**Six-axis arc welding robot arm**

**Who and why**
- Small fabrication shops that weld frames and brackets in batches and can't find welders.
- 600 arms a year. Controller, welding supply and pedestal are sold separately.

**What it must do**
- Carry 6 kg at the tool flange, with its centre of mass up to 150 mm ahead of the flange, at 1.58 m from the waist axis to the wrist centre.
- Carry its own wire feeder (allow 15 kg) and a full S300 wire spool to ISO 544 (20 kg), for 350 A MIG/MAG.
- Speed: the three large axes at least 150°/s, the wrist axes at least 250°/s.
- Repeatability: ±0.1 mm.
- Waist swing: at least ±140°.
- With torch and cables fitted: roll ±80°, bend ±110°, twist ±160°.

**What it must fit**
- Pedestal: four M16 on a 300 mm square.
- House tool pattern: pilots of 55 mm (outer) and 45 mm (inner), six M4 on a 37 mm circle, one 4 mm dowel.
- Supply: single-phase 220 V, 4.35 kW of motors in all.
- Mass: no more than 185 kg with feeder and torch, without wire.

**Surroundings and safety**
- Indoor welding shop with spatter and grinding dust; IP54.
- Every axis holds its position when power fails.
- If a large axis runs away at full speed, it is stopped mechanically, and no main structural part has to be replaced.

**Service**
- Any motor can be changed on the pedestal with hand tools.

**Cost and making**
- Factory cost aim: €6,000, without feeder and torch.
- We are a machine builder with our own machining and assembly.
- Tooling budget: €90,000 for the whole product.
- Assembly is by fitters with hand tools and one hoist.

The designer's answer:

**What the shoulder can afford**

The shoulder limits everything, so I start there. I set 150 mm from waist to shoulder, 625 mm to the elbow, and a forearm of 805 mm that runs 76 mm above the elbow axis. Stretched out, that gives 150 + 625 + √(805² + 76²) = 1,584 mm to the wrist centre.

With estimated masses, the level arm asks for 9.81 × (19 × 0.30 lower arm + 17 × 0.66 elbow + 15 × 0.58 feeder + 8 × 1.15 forearm + 2.3 × 1.47 wrist + 6 × 1.69 load) = 474 N m. With the forearm dipped the feeder hangs forward, and it becomes about 490. A 1.5 kW motor of 5.7 N m on a 121:1 cycloidal reducer at 80% gives 550 N m.

That margin settles three things.

- **The spool.** At the elbow its 20 kg would add about 123 N m and overload the shoulder. It goes on the turret, on a bent steel arm. The feeder stays on the elbow, because from the floor it would have to push wire through several metres of torch cable.
- **The material of the links.** The lower arm casting is about 9 kg in aluminium and would be about 24 kg in iron, which costs 44 N m. The same change in the elbow housing as well, at twice the lever, would take the shoulder past its rating. All links beyond the shoulder are therefore A356, heat treated to T6. Base and turret don't load the shoulder, so they are iron: grey for the base, ductile for the turret, where a pin in a small boss takes the waist stop's blow.
- **The elbow motor.** Moving it down to the turret with a parallel link would save 2.9 × 9.81 × 0.625 = 18 N m, but adds a rod and pivots and restricts folding. The motor stays on the elbow axis.

**The other axes**

The waist carries no gravity torque, only inertia, about 70 kg m² at full stretch. A motor on the axis would be simplest, but twelve motor leads have to pass there. I use a hollow reducer and put the motor beside it, on a 30:94 spur stage. The total is 31.54 × 94/30 = 98.8:1, for 450 N m rated and 1,200 peak. Without the motor's own rotor the peak gives 17 rad/s², so 175°/s takes roughly 0.2 s. The gears' 0.06 mm of play becomes 0.06 / 70.5 / 31.54 × 1,584 = 0.04 mm at the wrist centre.

The elbow needs about 140 N m; 750 W through 126:1 gives 240. For the bend, the load asks for 6 × 9.81 × 0.255 = 15 N m, and the wrist itself for nearly 1 more. A 100 W motor through 80:1 gives 17.9. Roll sees the same 16 N m when the wrist is bent square, against 39 from its strain wave unit. Twist gives 11 N m, enough for 6 kg up to 187 mm off its axis.

Both wrist motors sit in the fork, 114 mm from the bend axis by belt. Keeping them behind the elbow would need nested shafts through the forearm, to save 1.3 × 9.81 × 0.69 = 9 N m that the elbow can spare. The twist drive crosses the bend axis through a pair of mitre gears, so its motor also turns when the wrist bends, and the controller has to correct for that.

A hollow wrist would hide the torch cable, but needs larger hollow reducers. The cost aim decides for a cable outside the forearm. The price is range: the bare arm rolls ±180° and twists ±360°, and the dressed one does about half.

**Castings, and what they ask for**

Ten pieces are cast. At 600 a year, ten metal moulds with cores would use up the tooling money, and milling hollow links from solid wastes most of the block. Sand casting needs only patterns and core boxes. It asks for about 1.5° of draft, roughly 3 mm of stock on machined faces, and openings that let the cores be held and cleaned out. Walls are mostly 9 mm in base, turret and lower arm, 7 in the elbow and 6 in the forearm's tube. That tube, taken as 78/66 mm and 575 mm long, sags 0.10 mm at the wrist centre with 59 N 255 mm ahead of it, and does so repeatably.

Both reducer seats of the lower arm are cut in one set-up, so that shoulder and elbow stay parallel. Nine M10 at 54 mm radius and three at 33 mm hold the arm to the shoulder reducer. At 26 kN each and a friction of 0.15 they grip 2,280 N m, against a peak of 1,650. A laser-cut C45 ring spreads their heads' load on the aluminium.

The wrist's shafts and bearing housings are turned C45 with ground seats. The waist gears are hobbed and case-hardened 16MnCr5. Brackets, motor plates and the base's bottom cover are laser-cut steel, and flat gaskets are die cut. The cap over the turret's cable window is printed in nylon, which saves a mould. Motors with brakes, reducers, belts, mitre gears, feeder, collision sensor and torch are bought.

**Stopping a runaway**

Polyurethane buffers stand just past the software limits of the three large axes. Behind them are mild steel blades, which are meant to bend before anything dearer does. The waist's blade is 70 × 16 mm and is struck 60 mm above its root, so it yields at 235 × 70 × 16² / 6 / 60 = 11.7 kN. The motor's peak pushes with 1,200 / 0.131 = 9.2 kN. The shoulder's blade yields at 14.2 kN against 12.3, but with the arm's weight behind the motor it is pushed with (1,650 + 480) / 0.134 = 15.9. It folds at 21.3, and the 5.4 kN left would need 54 mm to take 290 J, with the blade struck only 40 mm above its root. It must be made thicker, or the drive be shown to cut out in time. At the elbow the motor can push the upper blade with 610 / 0.070 = 8.7 kN and the lower one with about 7. Blades of 16 mm would start to yield there at 6.9 kN and fold at 10.3, and the upper one would have only 10.3 − 8.7 = 1.6 kN left to slow the forearm. Both are therefore 20 mm thick, with the extra 4 mm on the side away from the buffer, because the elbow is pinned at zero in line with the lower arm, where the upper buffer is only about 2 mm from its lug. They yield at 235 × 24 × 20² / 6 / 35 = 10.7 kN and fold at 16.1, which lugs and housing must be shown to bear; with the forearm's weight behind the motor the upper one is pushed with (610 + 140) / 0.070 = 10.7 kN, so it may still take a set, but keeps 16.1 − 10.7 = 5.4 kN to slow the forearm.

**Leads, wire and gas**

The twelve leads make a bundle 25 mm across in a 40 mm bore. At least 930 mm of them lies free, so 165° of waist twists them by 177° a metre. Four leads go on through a plastic liner in the roll axis, with 600 mm between clips: 300° a metre, on cable made for 360. The spool's brake presses two linings with 270 N, for 2 × 270 × 0.35 × 0.0156 = 2.9 N m of drag. Current cable and gas hose are clamped to a post behind the feeder, so that they don't hang on its terminals.

**Building and mending it**

Reducer, centre gear and turret go on the base first, then the harness, the base's bottom cover, the waist and shoulder drives, and the lower arm. For the cover, the hoist lays base and turret on their side. The elbow is built on the bench and bolted on, and the forearm follows with its wrist already assembled. The wrist motors go in after that, with their leads on.

Each motor comes out on its own, with the arm propped. The wrist belts lie under side covers. For the roll motor and its belt, the feeder and its bracket come off first, because they overhang the elbow's rear cover. The belt then comes out to the rear with the motor, once the four wrist leads are unplugged and out of their clip; bend and twist then lose their turn count and are zeroed again with a key in their notches.

**Check against the brief**

- **Load and reach:** reach met at 1,584 mm; load not shown, with about 490 of 550 N m used at the shoulder and 16 of 17.9 at the bend, by estimated masses. The torch cable's pull on the wrist comes on top, and is to be tested; the shoulder's sum also lacks this cable and the hanging supply, and must be redone with weighed parts.
- **Feeder and spool:** the feeder's 15 kg depend on the same shoulder sum. The spool loads only the turret, and is met: it twists its arm's 48 × 8 mm foot, in S355, to about 32 N/mm². The torch is bought for 350 A; its duty cycle has to be asked of the maker.
- **Speed:** met as top speeds; 175, 175 and 185°/s, then 330, 360 and 600°/s. The fastest motor turns at 5,060 of its 6,000 rpm. Lifting the full load at full stretch and 150°/s takes 490 × 2.62 / 0.8 = 1.6 kW from the 1.5 kW shoulder motor, so its torque curve and heating must be checked for that before it is tested.
- **Repeatability:** to be tested. No joint has a second encoder. The reducers' lost motion must first be added to the waist gears' 0.04 mm.
- **Waist swing:** ±165° for the arm itself. The weld cable and gas hose lie in a loop beside the base and have to follow it, which is to be tested at both ends.
- **Dressed wrist:** to be tested. Roll ±90°, bend ±130° and twist ±180° should need 1,100 mm of torch cable, and it has 1,120, which is tight.
- **Pedestal, tool pattern and supply:** met; 18 mm holes on a 300 mm square, pilots of 55 and 45, six M4 on 37, one 4 mm dowel, and motors that add up to 4.35 kW.
- **Mass:** to be tested; 168 kg by estimate from arms of this class, or about 178 with a feeder of 15 kg.
- **IP54:** to be tested for motors, gear rooms, arm and base. Open below, the base would miss IP54 unless the pedestal closed it, and the pedestal is sold separately. A 3 mm steel cover on a gasket therefore closes it, screwed to a rim cast inside the foot. It is let 9 mm into the underside, so that its screw heads stay clear and the foot still sits flat. The feeder's vents are open; it needs filters there, or a type rated IP54.
- **Holding without power:** all six motors have brakes. The shoulder's must hold 490 / 121 = 4 N m, which is to be tested.
- **Runaway:** open, as the shoulder's blade is too weak while its motor pushes. With that mended, and pin, lugs and housings calculated, it is to be tested in a crash, in which the elbow's lugs and housing must bear the 16.1 kN at which its blades fold. Blades and buffers are meant to be replaced afterwards.
- **Service:** met by layout, but the roll motor costs the most work: feeder off, and bend and twist zeroed again.
- **Factory cost and tooling budget:** not costed; quotes for bought parts, castings and patterns are needed before release. Sand castings, the outside torch cable, laser-cut plates and the printed cap serve both aims.

design.py (build123d, millimetres) builds the pieces and their assembly, and ends with product, the parts list, where each made piece names the folder of its shop programs. Part 1 of 7:

FILE: design.py
"""Six-axis arc welding robot, 6 kg at 1.58 m, with wire feeder, spool arm and torch."""

import functools
import math
from bisect import bisect
from itertools import accumulate
from typing import NamedTuple

from build123d import *


# ---------------------------------------------------------------- axes and pose
SHOULDER_OUT, SHOULDER_UP = 150, 495  # J2 from the waist axis and from the floor
ARM_LENGTH = 625  # J2 to J3
ELBOW_UP = 76  # J3 to the forearm's axis
FOREARM_LENGTH = 805  # J3 to the wrist centre
LEAN, DIP, BEND = 12, 13, 80  # lower arm from upright, forearm from level, flange from the forearm

# ---------------------------------------------------------------- shop standards
PITCH = {3: 0.5, 4: 0.7, 5: 0.8, 6: 1, 8: 1.25, 10: 1.5, 12: 1.75}
TAP_DRILL = {3: 2.5, 4: 3.3, 5: 4.2, 6: 5, 8: 6.8, 10: 8.5, 12: 10.2}
CLEAR = {3: 3.4, 4: 4.5, 5: 5.5, 6: 6.6, 8: 9, 10: 11, 12: 13.5}
HEAD = {3: (5.5, 2.5), 4: (7, 3), 5: (8.5, 4), 6: (10, 5), 8: (13, 6), 10: (16, 8), 12: (18, 10)}  # ISO 4762: head, key
POINT = 140  # drill point
DRAFT = 1.5
STOCK = 3  # on cast faces that are machined
COVER_STOCK, COVER_PRINT = 2, 16  # on the rims of the covers; their core prints
BLEND = 5  # in the inside corners of castings
LEAD_IN = 0.8
EDGE_BREAK = 0.4  # on the rims of the castings' machined faces
FIT, BOUGHT_FIT = 0.04, 0.02  # off a made pilot that sits in an H7 bore; off a bought one, which is h7
BORING_HEAD = 100  # larger H7 bores are finish-milled, with a spring pass
TIGHT, SHAFT_TIGHT, SLIDING = 0.004, 0.002, 0.004  # a side: k5 in the fork's bearing and in the shafts' bearings; H6 round their outer rings
REAMED = 0.15  # a side, left by the drill
MARK = 4  # zero notches: with the axis at zero, a key of this width lies in both of a pair
RUN = 0.3  # between the moving parts of a bought unit
GASKET, SQUEEZED = 1.5, 1.2  # flat rubber: as cut, and under its cover
FOAM, FOAM_SQUEEZED = 4, 2.8  # the same for self-adhesive foam, which is stuck on faces as cast
WASHER = {3: (7, 3.2, 0.5), 4: (9, 4.3, 0.8), 6: (12, 6.4, 1.6)}  # ISO 7089
SEALING_RING, SMALL_SEALING_RING = (10, 6.2, 1), (8, 4.2, 1)  # DIN 7603, under the screws that close the grease outlets, and under the forearm clip's
TOOTHED_WASHER = {4: (8, 4.3, 0.5), 6: (11, 6.4, 0.7)}  # DIN 6798 A, pressed flat
SET_SCREW = 5  # M4
NUT = {6: (10, 6, 5.2), 12: (18, 12, 10.8)}  # ISO 4032: across flats, thread, high
PLATE_THICK = 4


def facing(way, across):
    """Places on a face that looks along way."""
    return lambda x=0, y=0, z=0: Plane((x, y, z), across, way).location


up, down = facing((0, 0, 1), (1, 0, 0)), facing((0, 0, -1), (1, 0, 0))
near, far = facing((0, -1, 0), (1, 0, 0)), facing((0, 1, 0), (1, 0, 0))
front, rear = facing((1, 0, 0), (0, 1, 0)), facing((-1, 0, 0), (0, -1, 0))


def polar(r, angle):
    return r * math.cos(math.radians(angle)), r * math.sin(math.radians(angle))


def ring(d, count, start=0):
    return [polar(d / 2, start + 360 * k / count) for k in range(count)]


def grid(a, b, x=0, y=0):
    return [(x + i * a / 2, y + j * b / 2) for i, j in ((1, 1), (-1, 1), (-1, -1), (1, -1))]


def on(place, points, z=0):
    return [place * Pos(x, y, z) for x, y in points]


class Holes(NamedTuple):
    """Like holes. A place is the mouth of a thread, or the seat of a screw's head; its z points out of the metal."""
    places: list
    d: float
    depth: float
    tapped: bool = False
    sink: tuple = ()  # counterbore or spot face: diameter, and how far it reaches out from the place
    reamed: bool = False


class Seat(NamedTuple):
    """A machined bore with a flat floor; lead is its chamfer."""
    place: Location
    d: float
    depth: float
    lead: float = LEAD_IN


class Slot(NamedTuple):
    """A milled slot that runs along the x of place, from a round end on it."""
    place: Location
    long: float
    depth: float
    wide: float = MARK


class Band(NamedTuple):
    """A series of P-clips; out is from the screw to the middle of the eye."""
    out: float
    thick: float
    wide: float
    m: int


class Buffer(NamedTuple):
    d: float
    high: float
    m: int  # its stud
    stud: float


class Post(NamedTuple):
    """A stop post: a blade on a foot."""
    thick: float
    wide: float
    high: float
    foot: float
    buffer_up: float
    buffer: Buffer
    back: float = 0  # how far the blade's middle lies behind the foot's, away from the buffer


def threads(places, m, depth, sink=()):
    return Holes(places, m, depth, True, sink)


def passes(places, m, depth, sink=()):
    return Holes(places, CLEAR[m], depth, False, sink)


def pinned(places, d, depth):
    """H7, for a dowel or a setting pin."""
    return Holes(places, d, depth, reamed=True)


# ---------------------------------------------------------------- bought drives
class Servo(NamedTuple):
    side: float
    pilot: float
    pilot_high: float
    circle: float
    m: int  # its four screws
    flange: float
    length: float  # with brake and encoder
    shaft: float
    shaft_long: float
    shoulder: float  # where a hub stops
    key: float
    plugs: tuple  # power, encoder: place along the body, diameter, how far it stands out
    wet: bool = False  # it closes a grease room: an O-ring round its pilot, a screw in its shaft's end
    aside: float = 0  # the plugs, from the middle of its side


SERVO_130 = Servo(130, 110, 6, 145, 8, 14, 194, 22, 55, 10, 6, ((-92, 28, 62), (-168, 20, 44)), wet=True)
SERVO_80 = Servo(80, 70, 3, 90, 6, 9, 138, 19, 35, 5, 6, ((-96, 14, 12), (-126, 12, 10)), wet=True)
SERVO_60 = Servo(60, 50, 3, 70, 5, 8, 120, 14, 30, 5, 5, ((-84, 12, 9), (-109, 10, 8)))
SERVO_40 = Servo(40, 30, 2.5, 46, 4, 6, 100, 8, 25, 4, 3, ((-50, 8, 3), (-72, 8, 3)), aside=8)
STATOR_PART, BRAKE_PART = 0.62, 0.8  # where stator and brake end, as parts of a servo's length
KEY_DEEP = {3: 1.4, 5: 2.3, 6: 2.8}  # DIN 6885 keyways in hubs, by their width
KEY, KEY_LONG, KEY_SUNK = 3, 10, 1.8  # DIN 6885 A, on the wrist's shafts
END_SCREW = 6  # in the ends of the keyed shafts


class Cycloid(NamedTuple):
    od: float
    flange: float
    circle: float
    count: int
    m: int
    pilot: float
    back: float  # body behind the seat
    nose: tuple  # case in front of the flange: diameter, height over the seat
    out: float
    out_high: float
    bore: float
    out_m: int
    out_points: list
    seal: float  # the O-ring in its output face, inside the screws
    ratio: float
    dowel: tuple  # it clocks the link on the output


def clusters(r, middles, spread):
    return [polar(r, middle + k * spread) for middle in middles for k in (-1, 0, 1)]


WAIST_GEAR = Cycloid(222, 33, 204, 16, 8, 190, 12, (222, 76), 180, 87, 68, 8, clusters(82, (34, 146, 270), 12), 152, 32.54, polar(82, 210))  # size 50C
SHOULDER_GEAR = Cycloid(222, 24, 204, 16, 8, 190, 42, (178, 32), 150, 42, 40, 10, clusters(54, (60, 180, 300), 20) + ring(66, 3, 60), 47, 121, polar(54, 0))  # size 80E
ELBOW_GEAR = Cycloid(133, 16, 123, 16, 5, 113, 32, (108, 22), 94, 30, 32, 8, clusters(35, (0, 120, 240), 25), 47, 126, polar(35, 60))  # size 25N
WAIST_TUBE, WAIST_TUBE_BORE, WAIST_TUBE_CIRCLE, WAIST_TUBE_HIGH = 67, 50, 59, 110  # the waist reducer's hollow input
WAIST_CRANK = (80, 22, 56)  # its land between the two bearings: diameter, from, to
CORD = 2  # O-rings, squeezed a fifth
CORD_GROOVE, MOTOR_CORD, CASE_CORD = (1.6, 2.6), 4, -6  # deep, wide; a motor's ring beyond its pilot; a reducer's behind its seat


class Wave(NamedTuple):
    od: float
    flange: float
    circle: float
    count: int
    m: int
    back: tuple  # pilot on the input side: diameter, length
    nose: tuple  # pilot on the output side: diameter, height over the seat
    out: float
    out_high: float
    out_circle: float
    out_count: int
    shaft: float  # through the case
    dowels: list  # in the output
    seal: float = 0  # the O-ring in its output face
    bore: float = 0  # through the output


ROLL_GEAR = Wave(115, 9, 102, 12, 4, (90, 27.5), (90, 17), 76, 21, 57, 12, 35, ring(57, 1, 15), bore=35.6)  # hollow strain wave unit, size 25
WRIST_GEAR = Wave(80, 8, 71, 6, 4, (54, 5), (62, 20), 48, 24, 26, 6, 10, ring(26, 2, 30), 40)  # flat strain wave unit with input shaft, size 17
TWIST_GEAR = Wave(66, 8, 59, 8, 3, (50, 5), (53, 20), 46, 24, 24, 6, 16, [(19, 0)], 15, 9)  # slim unit, whose wave generator is keyed on the twist shaft
ROLL_BORE, ROLL_INPUT, ROLL_INPUT_CIRCLE, ROLL_INPUT_END = 29, 42, 35.5, 33.5
ROLL_RATIO, BEND_RATIO, TWIST_RATIO = 50, 80, 50
BEND_SHAFT, GENERATOR = 23, (-8, 12)  # from the seat: the bend unit's input shaft; the ends of the twist unit's hub
LINK_DOWEL, SMALL_DOWEL, STOP_DOWEL, TOOL_DOWEL = (6, 16), (4, 12), (12, 20), (4, 24)  # ISO 2338
DOWEL_ROOM = 0.5  # each way along the slot of a dowel that only clocks a piece
DIAMOND, DIAMOND_LAND, DIAMOND_ANGLE = 4, 1, 30  # the wrist's dowel is a diamond pin: its head's length, its two lands, the slope of its flats
DIAMOND_COLLAR, DIAMOND_SINK, DIAMOND_PRESS = (5.5, 1.5), (6, 1.6), 0.02  # its collar is caught in a counterbore under the reducer; its shank is p6
SETTING_PIN = 6  # it goes through a lug of the lower arm into the next link, to zero shoulder and elbow


class Toothed(NamedTuple):
    """An HTD belt form and its pulleys."""
    pitch: float
    back: float  # belt outside the pitch line
    land: float  # and inside it
    tooth: list  # half a belt tooth: along, deep
    groove: tuple  # deep, wide


HTD3 = Toothed(3, 0.8, 0.38, [(0.35, 1.15), (0.65, 0.94), (0.88, 0.55), (1, 0)], (1.3, 2))
HTD5 = Toothed(5, 1.17, 0.57, [(0.58, 1.94), (1.07, 1.61), (1.44, 0.97), (1.6, 0)], (2.2, 3.2))
BELT_WIDE, PULLEY_FACE, PULLEY_RIM, PULLEY_HUB, PULLEY_WALL = 9, 10, 1, 6, 4.5
ROLL_TEETH, ROLL_BELT = (20, 32), 51
WRIST_TEETH, WRIST_BELT = (24, 24), 100
MITRE_MODULE, MITRE_TEETH, MITRE_FACE, MITRE_FRONT, MITRE_BACK, MITRE_HUB = 1.5, 20, 6, 12, 28, 24


def pitch_radius(form, teeth):
    return form.pitch * teeth / (2 * math.pi)


def dowel_holes(places, size):
    """For half of a dowel."""
    return pinned(places, size[0], size[1] / 2 + 0.5)


def dowel_slot(place, centre, size):
    """For half of a dowel that only clocks a piece: H7 wide, and pointing at the centre that locates it."""
    x, y, _ = (place.inverse() * centre).position
    return Slot(place * Rot(0, 0, math.degrees(math.atan2(y, x))) * Pos(-DOWEL_ROOM, 0), 2 * DOWEL_ROOM, size[1] / 2 + 0.5, size[0])


def centres(form, teeth, belt):
    """The distance at which a belt of so many teeth is taut."""
    free = form.pitch * (belt - sum(teeth) / 2)
    return (free + math.sqrt(free**2 - 8 * (pitch_radius(form, teeth[1]) - pitch_radius(form, teeth[0])) ** 2)) / 4


# ---------------------------------------------------------------- harness
CONDUIT, HARNESS, WRIST_LEADS, MOTOR_CLIP = 25, 25, 12, 14  # round J3 to J6; all twelve leads; the four of the wrist; a main motor's two
CLIP_BAND = 2.5
BAND, SMALL_BAND = Band(24, CLIP_BAND, 20, 6), Band(15, 1.5, 12, 4)
LANES = {  # each motor's power and encoder lead: its diameter, and where it lies in the waist sleeve
    "waist": ((9, -7.3, 3.3), (5, -2.5, 9.6)), "shoulder": ((9, 7.3, 3.3), (5, 2.5, 9.6)), "elbow": ((7, 1, -7.6), (4.5, 2.3, -2)),
    "roll": ((6, 7.1, -4.2), (4.5, -4.7, -7.6)), "bend": ((5, -7.9, -3.7), (4.5, -0.9, 1.2)), "twist": ((5, -2.9, -3.1), (4.5, 0, 5.6))}
GLAND_LANES = {name: [(d, 1.1 * x, 1.1 * (y + 2.5)) for d, x, y in pair] for name, pair in list(LANES.items())[2:]}  # and in the conduit's gland

# ---------------------------------------------------------------- base
FOOT, FOOT_HIGH, FOOT_PAD = 340, 16, 20
FOOT_BOLTS, FOOT_HOLE, LIFT_SPAN, DOWEL_SPAN = 300, 18, 260, 200  # four M16 on a 300 square
BASE_HIGH, BASE_WALL, BASE_DECK = 195, 9, 30
BELL = [(164, FOOT_HIGH - 2), (136, 80), (114, BASE_HIGH + STOCK)]  # its flare: foot, middle, top
BOX_BACK, BOX_WIDE, BOX_HIGH, BOX_FLANGE, BOX_ROOF = -240, 200, 172, 14, 15  # connector box, whose roof carries the stop block
WINDOW, WINDOW_UP = (152, 118), 89
BLOCK_PAD, BLOCK_FROM, BLOCK_TO, BLOCK_TOP = 180, -190, -120, 274  # waist stop block
BLOCK_WIDE, BLOCK_FOOT, BLOCK_NOSE = 72, 18, 16  # its blade is the part that bends in a crash
STOP_RADIUS, STOP_UP, STOP_PIN = 131, 258, (22, 60)
PIN_SUNK, PIN_SCREW = 30, 8  # the stop pin's seat in the turret takes the blow, and its screw only keeps it in
BUFFER, MAIN_BUFFER = Buffer(20, 15, 6, 9), Buffer(30, 12, 8, 7)  # at the elbow; at waist and shoulder
SLEEVE, SLEEVE_BORE, SLEEVE_TOP, SLEEVE_FLANGE, SLEEVE_CIRCLE = 48, 42, 346, (78, 5), 66
SLEEVE_BUSH, BUSH_COLLAR, BUSH_PRESS = (43, 40, 10), (47, 3), 0.08  # at both its ends, for the harness to turn in: seat, bore, length
BASE_REGISTER = Seat(up(z=BASE_HIGH), WAIST_GEAR.pilot, 18)
BASE_FLOOR = BASE_HIGH - BASE_REGISTER.depth
BASE_BORE = Seat(up(z=BASE_FLOOR), SLEEVE, BASE_DECK - BASE_REGISTER.depth + 1)
SLEEVE_HOLES = passes(on(up(z=SLEEVE_FLANGE[1]), ring(SLEEVE_CIRCLE, 4, 45)), 4, SLEEVE_FLANGE[1] + 1)
SLEEVE_PILOT, SLEEVE_CORD = 10, 55
BASE_FOOT_HOLES = Holes(on(up(z=FOOT_PAD), grid(FOOT_BOLTS, FOOT_BOLTS)), FOOT_HOLE, FOOT_PAD + 1)
BASE_DOWEL_HOLES = pinned([down(FOOT_BOLTS / 2, y) for y in (-DOWEL_SPAN / 2, DOWEL_SPAN / 2)], 12, FOOT_HIGH + 1)
BASE_LIFT_HOLES = threads(on(up(z=FOOT_PAD), grid(LIFT_SPAN, FOOT_BOLTS)), 10, FOOT_PAD + 3)
BASE_CASE_HOLES = threads(on(BASE_REGISTER.place, ring(WAIST_GEAR.circle, WAIST_GEAR.count)), 8, 15)
BASE_SLEEVE_HOLES = threads(on(BASE_BORE.place, ring(SLEEVE_CIRCLE, 4, 45)), 4, 7)
BLOCK_BOLTS, BLOCK_MIDDLE = (40, 48), (BLOCK_FROM + BLOCK_TO) / 2
BLOCK_POINTS, BLOCK_DOWELS = grid(*BLOCK_BOLTS, BLOCK_MIDDLE), [(BLOCK_MIDDLE + way * BLOCK_BOLTS[0] / 2, 0) for way in (-1, 1)]
BASE_STOP_DOWELS = dowel_holes(on(up(z=BLOCK_PAD), BLOCK_DOWELS), STOP_DOWEL)
BLOCK_DOWEL_HOLE = dowel_holes([down(*BLOCK_DOWELS[1], BLOCK_PAD)], STOP_DOWEL)
BLOCK_DOWEL_SLOT = dowel_slot(down(*BLOCK_DOWELS[0], BLOCK_PAD), *BLOCK_DOWEL_HOLE.places, STOP_DOWEL)  # square to the blow, so that both dowels bear
BLOCK_MARK = Slot(up(BLOCK_TO - 30, 0, BLOCK_TOP), 34, 3)
BASE_INLET = threads([near(20, -111, BASE_FLOOR + 3.5)], 6, 8, (14, 8))  # new grease goes in under the waist reducer
BASE_INLET_WAY = Holes(BASE_INLET.places, TAP_DRILL[6], 22)
ANCHOR_HOLE = threads([up(-100, 157, FOOT_HIGH) * Rot(0, 0, -90)], 6, 10)  # for the clip that anchors the welding supply
BASE_BLOCK_HOLES = threads(on(up(z=BLOCK_PAD), BLOCK_POINTS), 10, 20)
BLOCK_HOLES = passes(on(up(z=BLOCK_PAD + BLOCK_FOOT), BLOCK_POINTS), 10, BLOCK_FOOT + 1)
BLOCK_BUFFERS = [side(BLOCK_TO + 1 - MAIN_BUFFER.d / 2, way * BLOCK_NOSE / 2, STOP_UP) for side, way in ((far, 1), (near, -1))]
BLOCK_BUFFER_HOLE = threads(BLOCK_BUFFERS[:1], MAIN_BUFFER.m, BLOCK_NOSE + 3)
PANEL, PANEL_THICK, PANEL_CORNER = (188, 148), 4, 8  # connector plate
PANEL_POINTS = [(x, y) for x in (-85, 85) for y in (-62, 0, 62)]
BASE_PANEL_HOLES = threads(on(rear(BOX_BACK, 0, WINDOW_UP), PANEL_POINTS), 5, 9)
PANEL_AT = rear(BOX_BACK - SQUEEZED, 0, WINDOW_UP)
SOCKET, SOCKET_CUT, SOCKET_BOLTS, SOCKET_FLANGE, SOCKET_HIGH, SOCKET_DEEP = (93, 43), (66, 35), (83, 32), 4, 29, 18  # heavy-duty size 10B
SOCKET_POINTS = [(28, -28), (28, 28)]  # power, signal
SOCKET_SCREWS = [p for x, y in SOCKET_POINTS for p in grid(*SOCKET_BOLTS, x, y)]
BOARD, BOARD_THICK, BOARD_BOLTS, BOARD_AT, STANDOFF = (48, 104), 1.6, (40, 96), -47, 10
INLET_HEADER, CELL_HEADER, HEADER_PITCH = (-14, 4), (17, -34), 17  # from the cabinet and from the cell
ENCODER_HEADERS = [(4, HEADER_PITCH * (2.5 - k)) for k in range(6)]  # one for each axis
CELL, CELL_CASE, CELL_LID, CELL_EAR = (26, 50), (34, 72, 30), 3, 4  # IEC size C, in a case on the outside of the plate
CELL_EARS, CELL_LID_POINTS, CELL_LEAD = [(0, -43), (0, 43)], [(0, -31), (0, 31)], (-20, 6)  # the lead's bush: place, diameter
STANDOFF_POINTS = grid(*BOARD_BOLTS, BOARD_AT)
EARTH_POINT = (-12, 0)
BOX_FLOOR, HARNESS_POST, HARNESS_AT = 11, 45, (-152, -54)  # the clip that takes the harness's twist off sockets and board
HARNESS_LOOP, HARNESS_LOOP_UP = 95, 58  # from there it makes a turn inside the bell: radius, height
EARTH_STUD, EARTH_BOSS = (-196, -74), 5  # the base's own
BASE_FLOOR_HOLE = passes([down(*HARNESS_AT, 6.5)], 6, BOX_FLOOR - 6, (11, 6.5))
BOTTOM_MOUTH, BOTTOM_RIM, BOTTOM_THICK = 252, (302, 22), 3  # the bell's opening, the rim round it (diameter, height) and the cover that closes it
BOTTOM_SEAT, BOTTOM_POINTS = Seat(down(), 280, 9), ring(266, 12)  # so deep that the screws' heads stay clear of the pedestal
BOTTOM_AT = down(z=BOTTOM_SEAT.depth)
BASE_BOTTOM_HOLES = threads(on(BOTTOM_AT, BOTTOM_POINTS), 4, 7)
BASE_EARTH_HOLE = passes([down(*EARTH_STUD, 8)], 6, BOX_FLOOR + EARTH_BOSS - 7, (13, 8))  # its seat is masked, and stays bare

# ---------------------------------------------------------------- turret
TURRET_FOOT, TURRET_LEDGE, TURRET_DECK = 276, 302, 352
TURRET_RIM, TURRET_DISC, TURRET_WALL = 126, 120, 9  # radii, wall
PEDESTAL = [(-90, 336, 25), (122, 318, 24), (SHOULDER_OUT, SHOULDER_UP, 101), (36, 565, 25)]  # corner circles of its side
PEDESTAL_NEAR, PEDESTAL_FAR, PEDESTAL_EDGE = 56, 8, 14
SHOULDER_SEAT, SHOULDER_MOTOR, SHOULDER_DRUM = -62, 12, 112  # faces for reducer and motor, radius
CABLE_WINDOW, CABLE_WINDOW_UP, CABLE_SHAFT = 54, 405, 52
MODULE, PINION_TEETH, WHEEL_TEETH = 1.5, 30, 94  # waist spur stage
BACKLASH = 0.06  # 0.04 at full reach; the flanks are honed after hardening
WAIST_CENTRES = MODULE * (PINION_TEETH + WHEEL_TEETH) / 2
MOTOR_PAD, MOTOR_PAD_FROM, SILL = 356, 27, 361.5  # between the pedestal and the motor's seat the shelf stays as cast, a sill for the window cap
PINION_FACE, PINION_HUB, PINION_LONG = 20, 34, 46
WHEEL_FACE, WHEEL_PILOT, WHEEL_DISH = 16, 3, (120, 6)
WHEEL_HOLES = passes(on(up(z=WHEEL_FACE - WHEEL_PILOT - WHEEL_DISH[1]), ring(WAIST_TUBE_CIRCLE, 6)), 4, 8)
PINION_WASHER = (30, 3)
SEAL = (SLEEVE, 62, 8)
TURRET_PILOT = Seat(down(z=TURRET_FOOT), WAIST_GEAR.out, BASE_HIGH + WAIST_GEAR.out_high - TURRET_FOOT)
TURRET_CHAMBER = Seat(TURRET_PILOT.place * Pos(0, 0, -TURRET_PILOT.depth), 148, 42, 0)
TURRET_SEAL = Seat(TURRET_CHAMBER.place * Pos(0, 0, -TURRET_CHAMBER.depth), SEAL[1], SEAL[2])
TURRET_MOTOR = Seat(up(0, WAIST_CENTRES, MOTOR_PAD), SERVO_130.pilot, 7)
TURRET_WELL = Seat(TURRET_MOTOR.place * Pos(0, 0, -TURRET_MOTOR.depth), 50, 60, 0)
TURRET_SHOULDER = Seat(near(SHOULDER_OUT, SHOULDER_SEAT, SHOULDER_UP), SHOULDER_GEAR.pilot, SHOULDER_GEAR.back + 3)
TURRET_SHOULDER_MOTOR = Seat(far(SHOULDER_OUT, SHOULDER_MOTOR, SHOULDER_UP), SERVO_130.pilot, SHOULDER_MOTOR - SHOULDER_SEAT - TURRET_SHOULDER.depth + 1)
TURRET_BOLT_HOLES = passes(on(up(z=340), WAIST_GEAR.out_points), 8, 60, (14, 20))
TURRET_MOTOR_HOLES = threads(on(TURRET_MOTOR.place, ring(SERVO_130.circle, 4, 45)), 8, 14)
TURRET_CASE_HOLES = threads(on(TURRET_SHOULDER.place, ring(SHOULDER_GEAR.circle, SHOULDER_GEAR.count)), 8, 19)
TURRET_SHOULDER_MOTOR_HOLES = threads(on(TURRET_SHOULDER_MOTOR.place, ring(SERVO_130.circle, 4, 45)), 8, 13)
TURRET_PIN_SEAT = Seat(down(STOP_RADIUS, 0, TURRET_FOOT), STOP_PIN[0], PIN_SUNK, 0.5)
TURRET_PIN_HOLE = threads([TURRET_PIN_SEAT.place * Pos(0, 0, -PIN_SUNK)], PIN_SCREW, 13)
TURRET_DOWEL_SLOT = dowel_slot(down(*WAIST_GEAR.dowel, TURRET_CHAMBER.place.position.Z), TURRET_PILOT.place, LINK_DOWEL)
TURRET_MARK = Slot(down(10 - TURRET_RIM, 0, TURRET_FOOT) * Rot(0, 0, 180), 14, 3)
SHOULDER_ZERO = (5, 120)  # along the upright arm, and behind it
TURRET_ZERO_HOLE = pinned([near(SHOULDER_OUT - SHOULDER_ZERO[1], -PEDESTAL_NEAR, SHOULDER_UP + SHOULDER_ZERO[0])], SETTING_PIN, 6)
EYE, EYE_THICK, EYE_UP = 32, 14, SHOULDER_UP + SHOULDER_DRUM + 11  # lifting eye on the drum
TURRET_EYE_HOLE = Holes([far(SHOULDER_OUT, EYE_THICK / 2, EYE_UP)], 14, EYE_THICK + 1)
TURRET_GREASE_HOLE = threads([near(-40, -110, 317)], 6, 10, (14, 8))  # the waist's old grease leaves above its gears
TURRET_GREASE_WAY = Holes(TURRET_GREASE_HOLE.places, TAP_DRILL[6], 50)
TURRET_OUTLET = threads([far(SHOULDER_OUT, SHOULDER_MOTOR, SHOULDER_UP + 80)], 6, 10)  # for the shoulder's old grease
TURRET_OUTLET_WAY = Holes(TURRET_OUTLET.places, TAP_DRILL[6], 23)
SHOULDER_STOP, ELBOW_STOP = Post(22, 30, 74, 18, 58, MAIN_BUFFER), Post(20, 24, 62, 14, 49, BUFFER, 2)  # their blades bend in a crash
POST_LONG, POST_BOLTS = 72, 52
POST_POINTS = [(-POST_BOLTS / 2, 0), (POST_BOLTS / 2, 0)]
SHOULDER_POST = near(148, SHOULDER_SEAT, 361)
TURRET_POST_HOLES, TURRET_POST_DOWEL = threads(on(SHOULDER_POST, POST_POINTS), 10, 20), dowel_holes([SHOULDER_POST], STOP_DOWEL)
POST_DOWEL_HOLE = dowel_holes([down()], STOP_DOWEL)
MOTOR_CLIPS_UP = 368
TURRET_CLIP_HOLES = threads([far(x, PEDESTAL_FAR, MOTOR_CLIPS_UP) * Rot(0, 0, 90) for x in (-84, 84)], 6, 9)
CAP_AT = far(0, PEDESTAL_FAR + FOAM_SQUEEZED, CABLE_WINDOW_UP)  # the cap seals the far window, and the waist sleeve's mouth
CAP, CAP_WALL, CAP_BACK, CAP_EAR, CAP_POINTS = 72, 6, 3, 4, [(-44, -8), (0, -44), (44, -8)]
CAP_HIGH, CAP_LOW = MOTOR_PAD_FROM - PEDESTAL_FAR - FOAM_SQUEEZED, CABLE_WINDOW_UP - SILL - FOAM_SQUEEZED
CAP_SLOT, SEAL_LIP, SEAL_PRESS, SEAL_HOLES = 22, 2, 1.4, (-2.5, 6)  # for the seals round the motors' cables; their holes above the middle
CAP_SEALS = [up(way * (CAP - CAP_WALL) / 2, CABLE_WINDOW_UP - MOTOR_CLIPS_UP - BAND.out) for way in (-1, 1)]
TURRET_CAP_HOLES = threads(on(CAP_AT, CAP_POINTS, -FOAM_SQUEEZED), 4, 12)
GLAND_PAD, GLAND_PLATE, GLAND_POINTS = near(0, SHOULDER_SEAT, CABLE_WINDOW_UP), 68, grid(52, 52)  # the square plate that closes the near window
GLAND, GLAND_THREAD, GLAND_NUT, GLAND_INSERT = (34, 28), (32, 1.5, 13), (41, 7), (25, 10)  # barrel; thread, pitch, length; across flats, high; bore, length
TURRET_GLAND_HOLES = threads(on(GLAND_PAD, GLAND_POINTS), 4, 9)
SPOOL_PAD, SPOOL_FOOT_UP = -124, 334
SPOOL_POINTS = grid(24, 24, -5)
TURRET_SPOOL_HOLES = threads(on(rear(SPOOL_PAD, 0, SPOOL_FOOT_UP), SPOOL_POINTS), 8, 14)

# ---------------------------------------------------------------- spool arm: it stands to the far side of all that the shoulder swings back
SPOOL_THICK, SPOOL_BEND, SPOOL_SIDE = 8, 18, 160  # plate, inside radius, its near face
SPOOL_FOOT, SPOOL_FOOT_LONG = 48, 162
SPOOL_LOWER = [(-178, 302), (-296, 385), (-346, 474)]  # its edges, from the foot to the tip
SPOOL_UPPER = [(-166, 358), (-239, 411), (-288, 513)]
SPOOL_TIP, SPOOL_TIP_TURN, SPOOL_TIP_WIDE, SPOOL_TAB = (-407, 600), 10, 60, 70  # the tab stands square to the wire as it leaves a half-full spool
GUIDE_OUT, GUIDE_HOLE, COUPLING_STUD, EYELET = 12, 12.5, 22, (10, 6, 6)  # the conduit's coupling on the tab; its ceramic mouth: across, shank, radius of the flare
SPINDLE_AT, SPINDLE, SPINDLE_COLLAR, SPINDLE_FLAT = (-278, 456), (20, 119), (40, 8), (1.5, 26)
SPOOL_HUB, SPOOL_FLANGE, SPOOL_NUT, SPOOL_WIDE, SPOOL_PIN = (50, 126, 85), (110, 8), (80, 14), 103, (44.5, 10, 15)  # for an ISO 544 S300 spool; hub: across, long, its bearing's length
LINING, BRAKE_WASHER, SPRING_WASHER = (SPINDLE_COLLAR[0], SPINDLE[0] + 0.5, 2), 3, (30, 8.4, 1.5)  # the spool's brake
SPRING, SPRING_WIRE, SPRING_COILS, SPRING_FREE, SPRING_FITTED = 28, 3.5, 3.5, 36, 27  # 270 N on two linings: 2.9 N m as drawn
KNOB, KNOB_STUD = (40, 26, 14, 3), 20  # it sets the drag: across, high, hub, steel bush
SPINDLE_ROOT_HOLE, SPINDLE_KNOB_HOLE = threads([down()], 12, 26), threads([up(z=SPINDLE[1])], 8, 20)
SPOOL_MIDDLE = SPOOL_THICK + SPINDLE_COLLAR[1] + LINING[2] + SPOOL_FLANGE[1] + SPOOL_WIDE / 2  # from the arm's near face
SPOOL_GUIDE = (GUIDE_OUT, SPOOL_MIDDLE - SPOOL_THICK - SPOOL_BEND)
RING_AT, RING_TURN, RING_BORE = (-300, 437), -30, 40  # the welding supply slides through this ring
HOSE_RING_AT, HOSE_RING_TURN, HOSE_RING = (-188, 335), 170, 16  # and the gas hose through this one
WELD_CABLE, CURRENT_CABLE, GAS_HOSE = 29, 17, 8

# ---------------------------------------------------------------- lower arm: x along it, y to the rear, z out from its inner face
ARM_INSIDE, ARM_WALL, ARM_PARTING = -98, 9, 32
ARM_ROWS = [(x, -w, w, z0, z1, n, ARM_PARTING) for x, w, z0, z1, n in [
    (-85, 85, 4, 90, (5, 4)), (5, 85, 4, 90, (5, 4)), (60, 76, 4, 89, (4.5, 4)), (130, 63, 5, 86, (3.5, 4)), (240, 58, 6, 82, (3, 3.5)), (450, 49, 6, 76, (3, 3.5)),
    (525, 53, 5, 77, (3.5, 4)), (580, 64, 4, 79, (4.5, 4)), (ARM_LENGTH - 4, 70, 4, 80, (5, 4)), (ARM_LENGTH + 70, 70, 4, 80, (5, 4))]]
ARM_ENDS = dict(start=(85, "z"), end=(70, "z"))
ARM_ROOM = (76, 566)  # the hollow between the two bolted ends
ARM_PORT, ARM_PORT_UP = 36, (56, 49)
ARM_BUSHES, BUSH_LONG = [front(x, 0, z) for x, z in zip((77, 566), ARM_PORT_UP)], 16  # they grip the conduit
ARM_BOSSES = (82, 58)  # radii of the machined inner faces
ARM_PILOTS = [Seat(down(), SHOULDER_GEAR.out, 6), Seat(down(ARM_LENGTH), ELBOW_GEAR.out, 4)]
ARM_RECESSES = [Seat(up(0, 0, 30 + STOCK), 128, STOCK, 0), Seat(up(ARM_LENGTH, 0, 23 + STOCK), 96, STOCK, 0)]  # their machined floors
ARM_FLOORS = [seat.place * Pos(0, 0, -seat.depth) for seat in ARM_RECESSES]
ARM_SHOULDER_HOLES = passes(on(ARM_FLOORS[0], SHOULDER_GEAR.out_points), 10, 26)
ARM_ELBOW_HOLES = passes(on(ARM_FLOORS[1], ELBOW_GEAR.out_points), 8, 21)
ARM_GREASE_HOLES = threads(ARM_FLOORS, 6, 8)
ARM_GREASE_WAYS = Holes(ARM_FLOORS, TAP_DRILL[6], 25)
LUG_ROOT = 25  # the rear lug's striking face runs into the hub in this radius
ARM_LUGS = [[(-25, 69, 14), (72, 52, 14), (20, 136, 9), (1, 138, 9), (-28, 109, -LUG_ROOT)], [(118, -71, 10), (155, -50, 10), (112, -50, 10)],
            [(ARM_LENGTH - 44, 38, 14), (ARM_LENGTH + 8, 59, 14), (ARM_LENGTH - 33, 92, 9)]]  # they meet the shoulder's rear and front buffers and the elbow's upper one
LUG_FACE, LUG_THICK = 6, 32
ELBOW_ZERO = (-31, 72)  # from J3, along the arm and behind it, with the forearm in line with the arm
ARM_ZERO_HOLES = pinned([down(*SHOULDER_ZERO, LUG_FACE), down(ARM_LENGTH + ELBOW_ZERO[0], ELBOW_ZERO[1], LUG_FACE)], SETTING_PIN, LUG_THICK + 1)
ARM_DOWEL_SLOTS = [dowel_slot(down(x + c.dowel[0], c.dowel[1], seat.depth), seat.place, LINK_DOWEL) for x, c, seat in zip((0, ARM_LENGTH), (SHOULDER_GEAR, ELBOW_GEAR), ARM_PILOTS)]
BEAD, BEAD_HIGH, BEAD_OUT = 16, 3.5, 0.62  # two beads along the outer face: wide, high, and where they run, as a part of its half width
ARM_STUDS, ARM_STUD = [(98, 90), (538, 81)], (40, 15)  # an oblong boss beside each recess: place and top; size
ARM_STUD_HOLES = threads([up(x, way * 12, top) for x, top in ARM_STUDS for way in (-1, 1)], 5, 5)
NIPPLE_ROOM = 20

# ---------------------------------------------------------------- elbow: origin on J3, x along the forearm
ELBOW_WALL, ELBOW_HALF, ELBOW_CEILING = 7, 75, 180
ELBOW_FRONT, ELBOW_SEAT, ELBOW_MOTOR = 178, -72, -18  # faces for the two reducers and the J3 motor
ELBOW_ROWS = [(x, z0, z1, -w, w, n, 0) for x, z0, z1, w, n in [
    (-92, 22, 124, 71, 6), (-60, -22, 166, 74, 6), (-20, -50, 190, ELBOW_HALF, 6), (30, -50, 197, ELBOW_HALF, 6), (85, -22, 194, ELBOW_HALF, 5),
    (135, 4, 169, 72, 3.6), (165, 13, 146, 65, 2.4), (ELBOW_FRONT + STOCK + 2, 16, 136, 60, 2)]]
SLANT, SLANT_OUT, SLANT_WALL = 54, 92, 13  # the rear face: angle, distance from J3, thickness
SLANT_AT = Rot(0, -SLANT, 0) * Pos(0, 0, SLANT_OUT)
HATCH = (70, 174, 108, 20)  # the opening in it: bottom, top, width, corner
DRUM, DRUM_END, DRUM_MOUTH, DRUM_CIRCLE = 90, 126, 74, 161  # round the J3 motor: radius, far face, opening, screws
DRUM_WALL = 10.5  # thick enough to feed the drum's rim while it freezes
ELBOW_BOSS, ELBOW_MOTOR_FACE = 68, 122
ELBOW_SHOULDER = Seat(near(y=ELBOW_SEAT), ELBOW_GEAR.pilot, ELBOW_GEAR.back + 3)
ELBOW_MOTOR_SEAT = Seat(far(y=ELBOW_MOTOR), SERVO_80.pilot, 20)
ELBOW_ROLL = Seat(front(ELBOW_FRONT, 0, ELBOW_UP), ROLL_GEAR.back[0], 21)
ROLL_CENTRES = centres(HTD5, ROLL_TEETH, ROLL_BELT)
ROLL_MOTOR_UP, ROLL_PLATE_SEAT, ROLL_PLATE_THICK = 138, 112, 6
ROLL_PLATE, ROLL_PLATE_BOLTS, SLOT_TRAVEL = (92, 62), (76, 26), 4
ELBOW_CASE_HOLES = threads(on(ELBOW_SHOULDER.place, ring(ELBOW_GEAR.circle, ELBOW_GEAR.count)), 5, 12)
ELBOW_MOTOR_HOLES = threads(on(ELBOW_MOTOR_SEAT.place, ring(SERVO_80.circle, 4, 45)), 6, 13)
PLUG_BRACKET_AT, PLUG_POINTS = far(0, ELBOW_MOTOR, 48), [(-15, 0), (15, 0)]  # beside the J3 motor; the wrist's four leads are plugged there
PLUG_SHEET, PLUG_FOOT, PLUG_PANEL = 3, (48, 14), (57, 20, 62)  # sheet and inside radius; long, wide; the panel's height, and from where to where it lies along the flange
PLUG_ROWS, PLUG_COLUMNS = (49, 32), ((32, 10), (50, 13))  # bend, twist; power and encoder, with their widths
PLUG_HIGH, PLUG_ENDS, PLUG_MOUTH, PLUG_PLAY = 8.5, (-14, 17), 8, 0.3  # latching connectors of 3 mm pitch: their ends and the socket's mouth, from the panel's front
ELBOW_PLUG_HOLES = threads(on(PLUG_BRACKET_AT, PLUG_POINTS), 4, 11)
ELBOW_OUTLET = threads([rear(-68, -40, -30)], 6, 10, (13, 15))  # from behind the reducer to the outside, for the elbow's old grease
ELBOW_OUTLET_WAY = Holes(ELBOW_OUTLET.places, TAP_DRILL[6], 24)
ELBOW_MARK = Slot(front(ELBOW_FRONT, 0, ELBOW_UP + ROLL_GEAR.od / 2 + 3) * Rot(0, 0, 90), 9, 3)
ELBOW_ROLL_HOLES = threads(on(ELBOW_ROLL.place, ring(ROLL_GEAR.circle, ROLL_GEAR.count)), 4, 9)
ELBOW_PLATE_HOLES = threads(on(rear(ROLL_PLATE_SEAT, 0, ROLL_MOTOR_UP), grid(*ROLL_PLATE_BOLTS)), 5, 10, (16, STOCK + 1))
ELBOW_DRUM_HOLES = threads(on(far(y=DRUM_END), ring(DRUM_CIRCLE, 6)), 4, 9)
HOOD_FROM, HOOD_TO, HOOD_WIDE, HOOD_CORNER, HOOD_FLANGE, COVER_WALL = 4, 162, 134, 24, 6, 4  # the elbow's rear cover
HOOD_ROWS = [(x, -w, w, -z, z, 3.5, 0) for x, w, z in [(9, 50, 30), (36, 55, 39), (70, 55, 44), (105, 55, 43), (130, 54, 33), (145, 50, 20), (157, 42, 9)]]
HOOD_POINTS = [(x, y) for x in (32, 82, 132) for y in (-61, 61)]
ELBOW_HOOD_HOLES = threads(on(SLANT_AT, HOOD_POINTS), 4, 8)
HOOD_HOLES = passes(on(up(z=HOOD_FLANGE - 1), HOOD_POINTS), 4, HOOD_FLANGE, (8, 8))
LID = [(DRUM - 3, -STOCK), (DRUM - 3.3, 7), (DRUM_MOUTH + 2, 7), (DRUM_MOUTH + 0.2, 7.9), (DRUM_MOUTH - 6, 16), (0, 19)]  # the drum's cover
LID_HOLES = passes(on(up(z=6), ring(DRUM_CIRCLE, 6)), 4, 7, (8, 3))
FEEDER_TILT = 9
FEEDER_AT = Pos(40, 0, 198) * Rot(0, -FEEDER_TILT, 0)
BRACKET_POINTS = grid(34, 56, 17)
ELBOW_BRACKET_HOLES = threads(on(FEEDER_AT, BRACKET_POINTS), 6, 12)
SIDE_PAD = -77  # machined pads on the near side
FITTING_AT, FITTING_BOLTS, FITTING_BORE = near(52, SIDE_PAD, 114), (36, 42), 24
ELBOW_FITTING_BORE = Holes([FITTING_AT], FITTING_BORE + 1, 17)
ELBOW_FITTING_HOLES = threads(on(FITTING_AT, grid(*FITTING_BOLTS)), 4, 14)
ALONG_SLANT = near(y=SIDE_PAD) * Rot(0, 0, SLANT)
ELBOW_POSTS = [near(97, SIDE_PAD, 70) * Rot(0, 0, -97), ALONG_SLANT * Pos(90, 70) * Rot(0, 0, 180)]  # for the lower and the upper end
ELBOW_POST_HOLES, ELBOW_POST_DOWELS = threads([place for post in ELBOW_POSTS for place in on(post, POST_POINTS)], 10, 19), dowel_holes(ELBOW_POSTS, STOP_DOWEL)
ELBOW_ZERO_HOLE = pinned([near(ELBOW_ZERO[0], SIDE_PAD, ELBOW_ZERO[1])], SETTING_PIN, 8)

# ---------------------------------------------------------------- roll hub, pulley and sleeve: z along J4
HUB, HUB_FACE, HUB_SKIRT, HUB_SPIGOT, HUB_CIRCLE = 122, 52, (117, 2, 18.5), (72, 5), 98  # heights from the reducer's seat
HUB_POCKET, LINER, LINER_BORE, LINER_COLLAR, LINER_END = (44, 32), 26, 21, (43, 3), -58
LINER_MOUTHS = (1.5, 3)  # radii, toward the elbow and toward the forearm
LINER_POINTS = ring(35, 3)
HUB_LINER_HOLES = threads(on(up(z=HUB_POCKET[1]), LINER_POINTS), 3, 6)
LINER_HOLES = passes(on(up(z=HUB_POCKET[1] + LINER_COLLAR[1]), LINER_POINTS), 3, LINER_COLLAR[1] + 1)
HUB_BOLT_HOLES = passes(on(up(z=ROLL_GEAR.out_high + 10), ring(ROLL_GEAR.out_circle, ROLL_GEAR.out_count)), 4, 11, (8, 27))
HUB_ARM_HOLES = threads(on(up(z=HUB_FACE), ring(HUB_CIRCLE, 6)), 6, 14)
HUB_ARM_SLOT = dowel_slot(up(0, HUB_CIRCLE / 2, HUB_FACE), up(), LINK_DOWEL)  # for the forearm's dowel
HUB_GEAR_SLOT = dowel_slot(down(*ROLL_GEAR.dowels[0], ROLL_GEAR.out_high), down(), SMALL_DOWEL)  # for the reducer's
HUB_MARK = Slot(down(0, HUB / 2 - 6, HUB_SKIRT[1]) * Rot(0, 0, -90), 10, 3)
ROLL_BELT_AT = ROLL_PLATE_SEAT + 20
ELBOW_SIGHT_HOLE = Holes([far(ROLL_BELT_AT, 70, 98)], 16, 10, sink=(22, 6))  # to see and pluck the roll belt
ROLL_PULLEY_PILOT, ROLL_PULLEY_FACE = 3, PULLEY_FACE + 1
ROLL_PULLEY_LONG = ELBOW_FRONT - ROLL_INPUT_END - ROLL_BELT_AT + ROLL_PULLEY_FACE / 2
ROLL_PULLEY_HOLES = passes(on(up(z=ROLL_PULLEY_LONG), ring(ROLL_INPUT_CIRCLE, 6)), 3, ROLL_PULLEY_LONG + 1)

# ---------------------------------------------------------------- forearm and fork: origin at the wrist centre
ROOT = ELBOW_FRONT + HUB_FACE - FOREARM_LENGTH
FORK_HALF, FORK_GAP, FORK_THROAT, FORK_NOSE = 47, 35, -83, 50
FOREARM_ROWS = [(x, z0, z1, -w, w, n, 0) for x, z0, z1, w, n in [
    (ROOT - STOCK - 2, -59, 59, 59, 2), (ROOT + 18, -57, 57, 57, 2), (-530, -49, 49, 49, 2), (-500, -43, 43, 43, 2), (-420, -40, 40, 40, 2), (-260, -39, 39, 39, 2), (-215, -42, 40, 42, 2.3),
    (-180, -52, 45, 51, 3.5), (-145, -61, 49, 57, 5.5), (-90, -63, 50, 58, 6), (-40, -54, 50, 58, 6), (-3, -FORK_NOSE, FORK_NOSE, 58, 6), (FORK_NOSE, -FORK_NOSE, FORK_NOSE, 58, 6)]]
FOREARM_ROOM = [(x, z0, z1, -w, w, n, 0) for x, z0, z1, w, n in [
    (ROOT + 10, -32, 32, 32, 2), (-420, -34, 34, 34, 2), (-260, -33, 33, 33, 2), (-215, -35, 33, 34, 2.3), (-180, -44, 38, FORK_GAP, 4), (-145, -50, 42, FORK_GAP, 6), (-100, -50, 42, FORK_GAP, 6)]]
MOTOR_WINDOW = (-137, -89, -47, 41)  # through both sides of the fork
PLUG_WINDOW = (-147.5, -120, -24, 17)  # its bay, through which the motors go in with their leads plugged
STRAKE, STRAKE_OUT = [(-505, 0, 12), (-215, 0, 9)], 42  # a flat along each side of the tube
ROOT_FLANGE, SCALLOP, SCALLOP_LONG, SCALLOP_CORNER, SCALLOP_FLOOR = 14, 18.4, 62, 4, 5.6
FOREARM_ROOT = Seat(rear(ROOT), HUB_SPIGOT[0], HUB_SPIGOT[1] + 1)
FOREARM_ROOT_HOLES = passes(on(rear(ROOT), ring(HUB_CIRCLE, 6)), 6, ROOT_FLANGE + 1)
FOREARM_DOWEL_HOLE = dowel_holes([rear(ROOT, 0, HUB_CIRCLE / 2)], LINK_DOWEL)
MARK_LUG, MARK_LUG_OUT = [(40, 0, 8), (53, 0, 6)], 44  # on the far cheek's nose, over the wrist's notch
FORK_MARK = Slot(far(52, MARK_LUG_OUT), 7, MARK_LUG_OUT - FORK_GAP + 1)
CLIP_BOSS, CLIP_POST = near(-225, 28.5), (7, 4, 20)  # inside the far wall, for the clip that takes the roll's twist off the motors' plugs
FOREARM_CLIP_HOLE = passes([far(CLIP_BOSS.position.X, STRAKE_OUT - 1)], 4, STRAKE_OUT - CLIP_BOSS.position.Y, (10, 3))
FORK_GEAR = Seat(near(y=-FORK_HALF), WRIST_GEAR.nose[0], FORK_HALF - FORK_GAP + 1)
FORK_BEARING = (50, 65, 7)
FORK_SEAT = Seat(far(y=FORK_HALF), FORK_BEARING[1], 10)  # H7 and 1 deeper than the bearing lies: it floats, and the bend reducer alone locates the wrist
FORK_SHOULDER = Seat(far(y=FORK_HALF - FORK_SEAT.depth), FORK_GEAR.d, 4, 0)
WRIST_CENTRES = centres(HTD3, WRIST_TEETH, WRIST_BELT)
BEND_MOTOR_UP, TWIST_MOTOR_UP = 19, -25
BEND_MOTOR_AT = near(-math.sqrt(WRIST_CENTRES**2 - BEND_MOTOR_UP**2), -FORK_HALF, BEND_MOTOR_UP)
TWIST_MOTOR_AT = far(-math.sqrt(WRIST_CENTRES**2 - TWIST_MOTOR_UP**2), FORK_HALF, TWIST_MOTOR_UP)
WRIST_PLATE = [(-19, -17, 3), (38, -15, 5), (52, 0, 6), (38, 15, 5), (-19, 17, 3)]
WRIST_PLATE_POINTS = [(33, -12), (33, 12), (49, 0)]
WRIST_BELT_OUT = 66.5
COVER_POINTS = [(-144, 22), (-144, -34), (-50, 39), (-52, -45)]
COVER_HIGH, COVER_BOSS, COVER_SEAT = 37, 6, 22

COVER_ROWS = [(x, z0, z1, -COVER_HIGH - COVER_STOCK, COVER_HIGH + COVER_STOCK, 5, 0) for x, z0, z1 in [(-152, -55, 44), (-130, -58, 46), (-90, -59, 47), (-40, -52, 47), (-3, -47, 47), (47, -47, 47)]]
COVER_ENDS = dict(start=(12, "flat"), end=(47, "z"))
FORK_GEAR_HOLES = threads(on(FORK_GEAR.place, ring(WRIST_GEAR.circle, WRIST_GEAR.count)), 4, 14)
FORK_NEAR_HOLES = threads(on(BEND_MOTOR_AT, WRIST_PLATE_POINTS) + [near(x, -FORK_HALF, z) for x, z in COVER_POINTS], 4, 14)
FORK_FAR_HOLES = threads(on(TWIST_MOTOR_AT, WRIST_PLATE_POINTS) + [far(x, FORK_HALF, z) for x, z in COVER_POINTS], 4, 14)

# ---------------------------------------------------------------- wrist body and flange: x along J6
WRIST_HALF, WRIST_BARREL, WRIST_NECK, WRIST_FACE, WRIST_ROOM = 33, 35, 31, 63, 22
WRIST_PILOT = Seat(near(y=-WRIST_HALF), WRIST_GEAR.out, 2, 0.5)
WRIST_WEB = 8
WRIST_BORE = Seat(far(y=WRIST_HALF), 34, 2 * WRIST_HALF - WRIST_PILOT.depth - WRIST_WEB, 0.5)
WRIST_NOSE = Seat(front(WRIST_FACE), TWIST_GEAR.back[0], 21, 0.5)
WRIST_THROAT = Seat(front(WRIST_FACE - WRIST_NOSE.depth), WRIST_BORE.d, 22, 0.5)
TRUNNION_CIRCLE, TRUNNION_PILOT, TRUNNION_LONG, TRUNNION_HEAD, TRUNNION_PLAY = 42, 7, 17, (54, 5), 0.15
SHAFT_BEARING, SHAFT_COLLAR, SHAFT_FROM, SHAFT_TO, SHAFT_KEYS = (10, 19, 5), (12.5, 7), MITRE_FRONT + 0.5, 72, (20.5, 60)  # cross shaft and twist shaft
TRUNNION_LIP, CIRCLIP, CIRCLIP_WALL, BEARING_MOUTH = (16.5, 2), (20, 1.1), 1.9, -4.5  # DIN 472 groove for 19, for a spiral ring that bears on the outer ring alone
SHAFT_SEAL, SEAL_BOSS, TRUNNION_CORD, TWIST_CORD = (10, 18, 4), 26, -3.5, -2.5  # they close the mitre gears' grease room; where the O-rings lie on their pilots
HOUSING, HOUSING_SEAT = 49, WRIST_FACE - WRIST_NOSE.depth - WRIST_HALF  # the twist shaft's bearing housing
MITRE_WASHER = (12, 4.3, 1)  # ISO 7093
SHAFT_END_HOLES = [threads([place], 4, 10) for place in (down(z=SHAFT_FROM), up(z=SHAFT_TO))]
SHAFT_KEYWAYS = [Slot(Plane((SHAFT_BEARING[0] / 2, 0, z - (KEY_LONG - KEY) / 2), (0, 0, 1), (1, 0, 0)).location, KEY_LONG - KEY, KEY_SUNK, KEY) for z in SHAFT_KEYS]
WRIST_BOLT_HOLES = passes(on(WRIST_PILOT.place, ring(WRIST_GEAR.out_circle, WRIST_GEAR.out_count), -WRIST_PILOT.depth), 4, WRIST_WEB + 1)
WRIST_DOWEL_AT = WRIST_PILOT.place * Rot(0, 0, -180 / WRIST_GEAR.out_count) * Pos(WRIST_GEAR.out_circle / 2, 0, -WRIST_PILOT.depth - DIAMOND_SINK[1])  # between two screws, with its x pointing away from the pilot's axis
WRIST_DOWEL_HOLE = pinned([WRIST_DOWEL_AT], SMALL_DOWEL[0], WRIST_WEB)._replace(sink=DIAMOND_SINK)
WRIST_TRUNNION_HOLES = threads(on(WRIST_BORE.place, ring(TRUNNION_CIRCLE, 4, 45)), 3, 9)
WRIST_HOUSING_HOLES = threads(on(WRIST_THROAT.place, ring(TRUNNION_CIRCLE, 4, 45)), 3, 7)
TWIST_TURN = Rot(0, 0, 180 / TWIST_GEAR.count)  # the twist unit's screws stand clear of the zero notch
WRIST_NOSE_HOLES = threads(on(WRIST_NOSE.place * TWIST_TURN, ring(TWIST_GEAR.circle, TWIST_GEAR.count)), TWIST_GEAR.m, 8)
WRIST_INLET, WRIST_OUTLET = (threads([side(z=way * (WRIST_BARREL - 1))], 6, 9, (12, 3)) for side, way in ((up, 1), (down, -1)))  # for grease
WRIST_MARK = Slot(far(WRIST_FACE - 11, TWIST_GEAR.od / 2), 15, 2)  # for bend and twist
TRUNNION_HOLES = passes(on(up(z=TRUNNION_LONG), ring(TRUNNION_CIRCLE, 4, 45)), 3, TRUNNION_LONG + 1)
HOUSING_HOLES = TRUNNION_HOLES._replace(depth=TRUNNION_LONG - HOUSING_SEAT + 1)
FLANGE, FLANGE_LONG, FLANGE_PILOT, FLANGE_CIRCLE = 55, 18, (45, 3), 37
FLANGE_BOLT_HOLES = passes(on(up(z=8), ring(TWIST_GEAR.out_circle, TWIST_GEAR.out_count)), 4, 9, (7.5, 8))
FLANGE_TOOL_HOLES = threads(on(up(z=FLANGE_LONG - FLANGE_PILOT[1]), ring(FLANGE_CIRCLE, 6, 30)), 4, 10)
FLANGE_DOWEL_HOLE = pinned(on(up(z=FLANGE_LONG - FLANGE_PILOT[1]), TWIST_GEAR.dowels), TOOL_DOWEL[0], 8)  # for the tool's dowel
FLANGE_DOWEL_SLOT = dowel_slot(down(*TWIST_GEAR.dowels[0]), down(), SMALL_DOWEL)  # behind it, for the reducer's
FLANGE_MARK = Slot(down(FLANGE / 2 + 0.5, 0, -2), 3, 8)

# ---------------------------------------------------------------- torch: z along J6, from the flange's face; pilots, dowels, a collar and a key fix the wire's tip
ADAPTER, ADAPTER_THICK, SENSOR_CIRCLE, SENSOR_PILOT = 60, 12, 51, (25, 3)
ADAPTER_RELIEF = 0.3  # over the flange's rim: the adapter seats on its spigot's end alone
ADAPTER_BOLT_HOLES = passes(on(up(z=4), ring(FLANGE_CIRCLE, 6, 30)), 4, 8, (9.5, 9))
ADAPTER_SENSOR_HOLES = threads(on(up(z=ADAPTER_THICK), ring(SENSOR_CIRCLE, 4, 45)), 4, 14)
ADAPTER_DOWEL_HOLE = pinned(on(up(z=ADAPTER_THICK), TWIST_GEAR.dowels), TOOL_DOWEL[0], ADAPTER_THICK + FLANGE_PILOT[1] + 1)
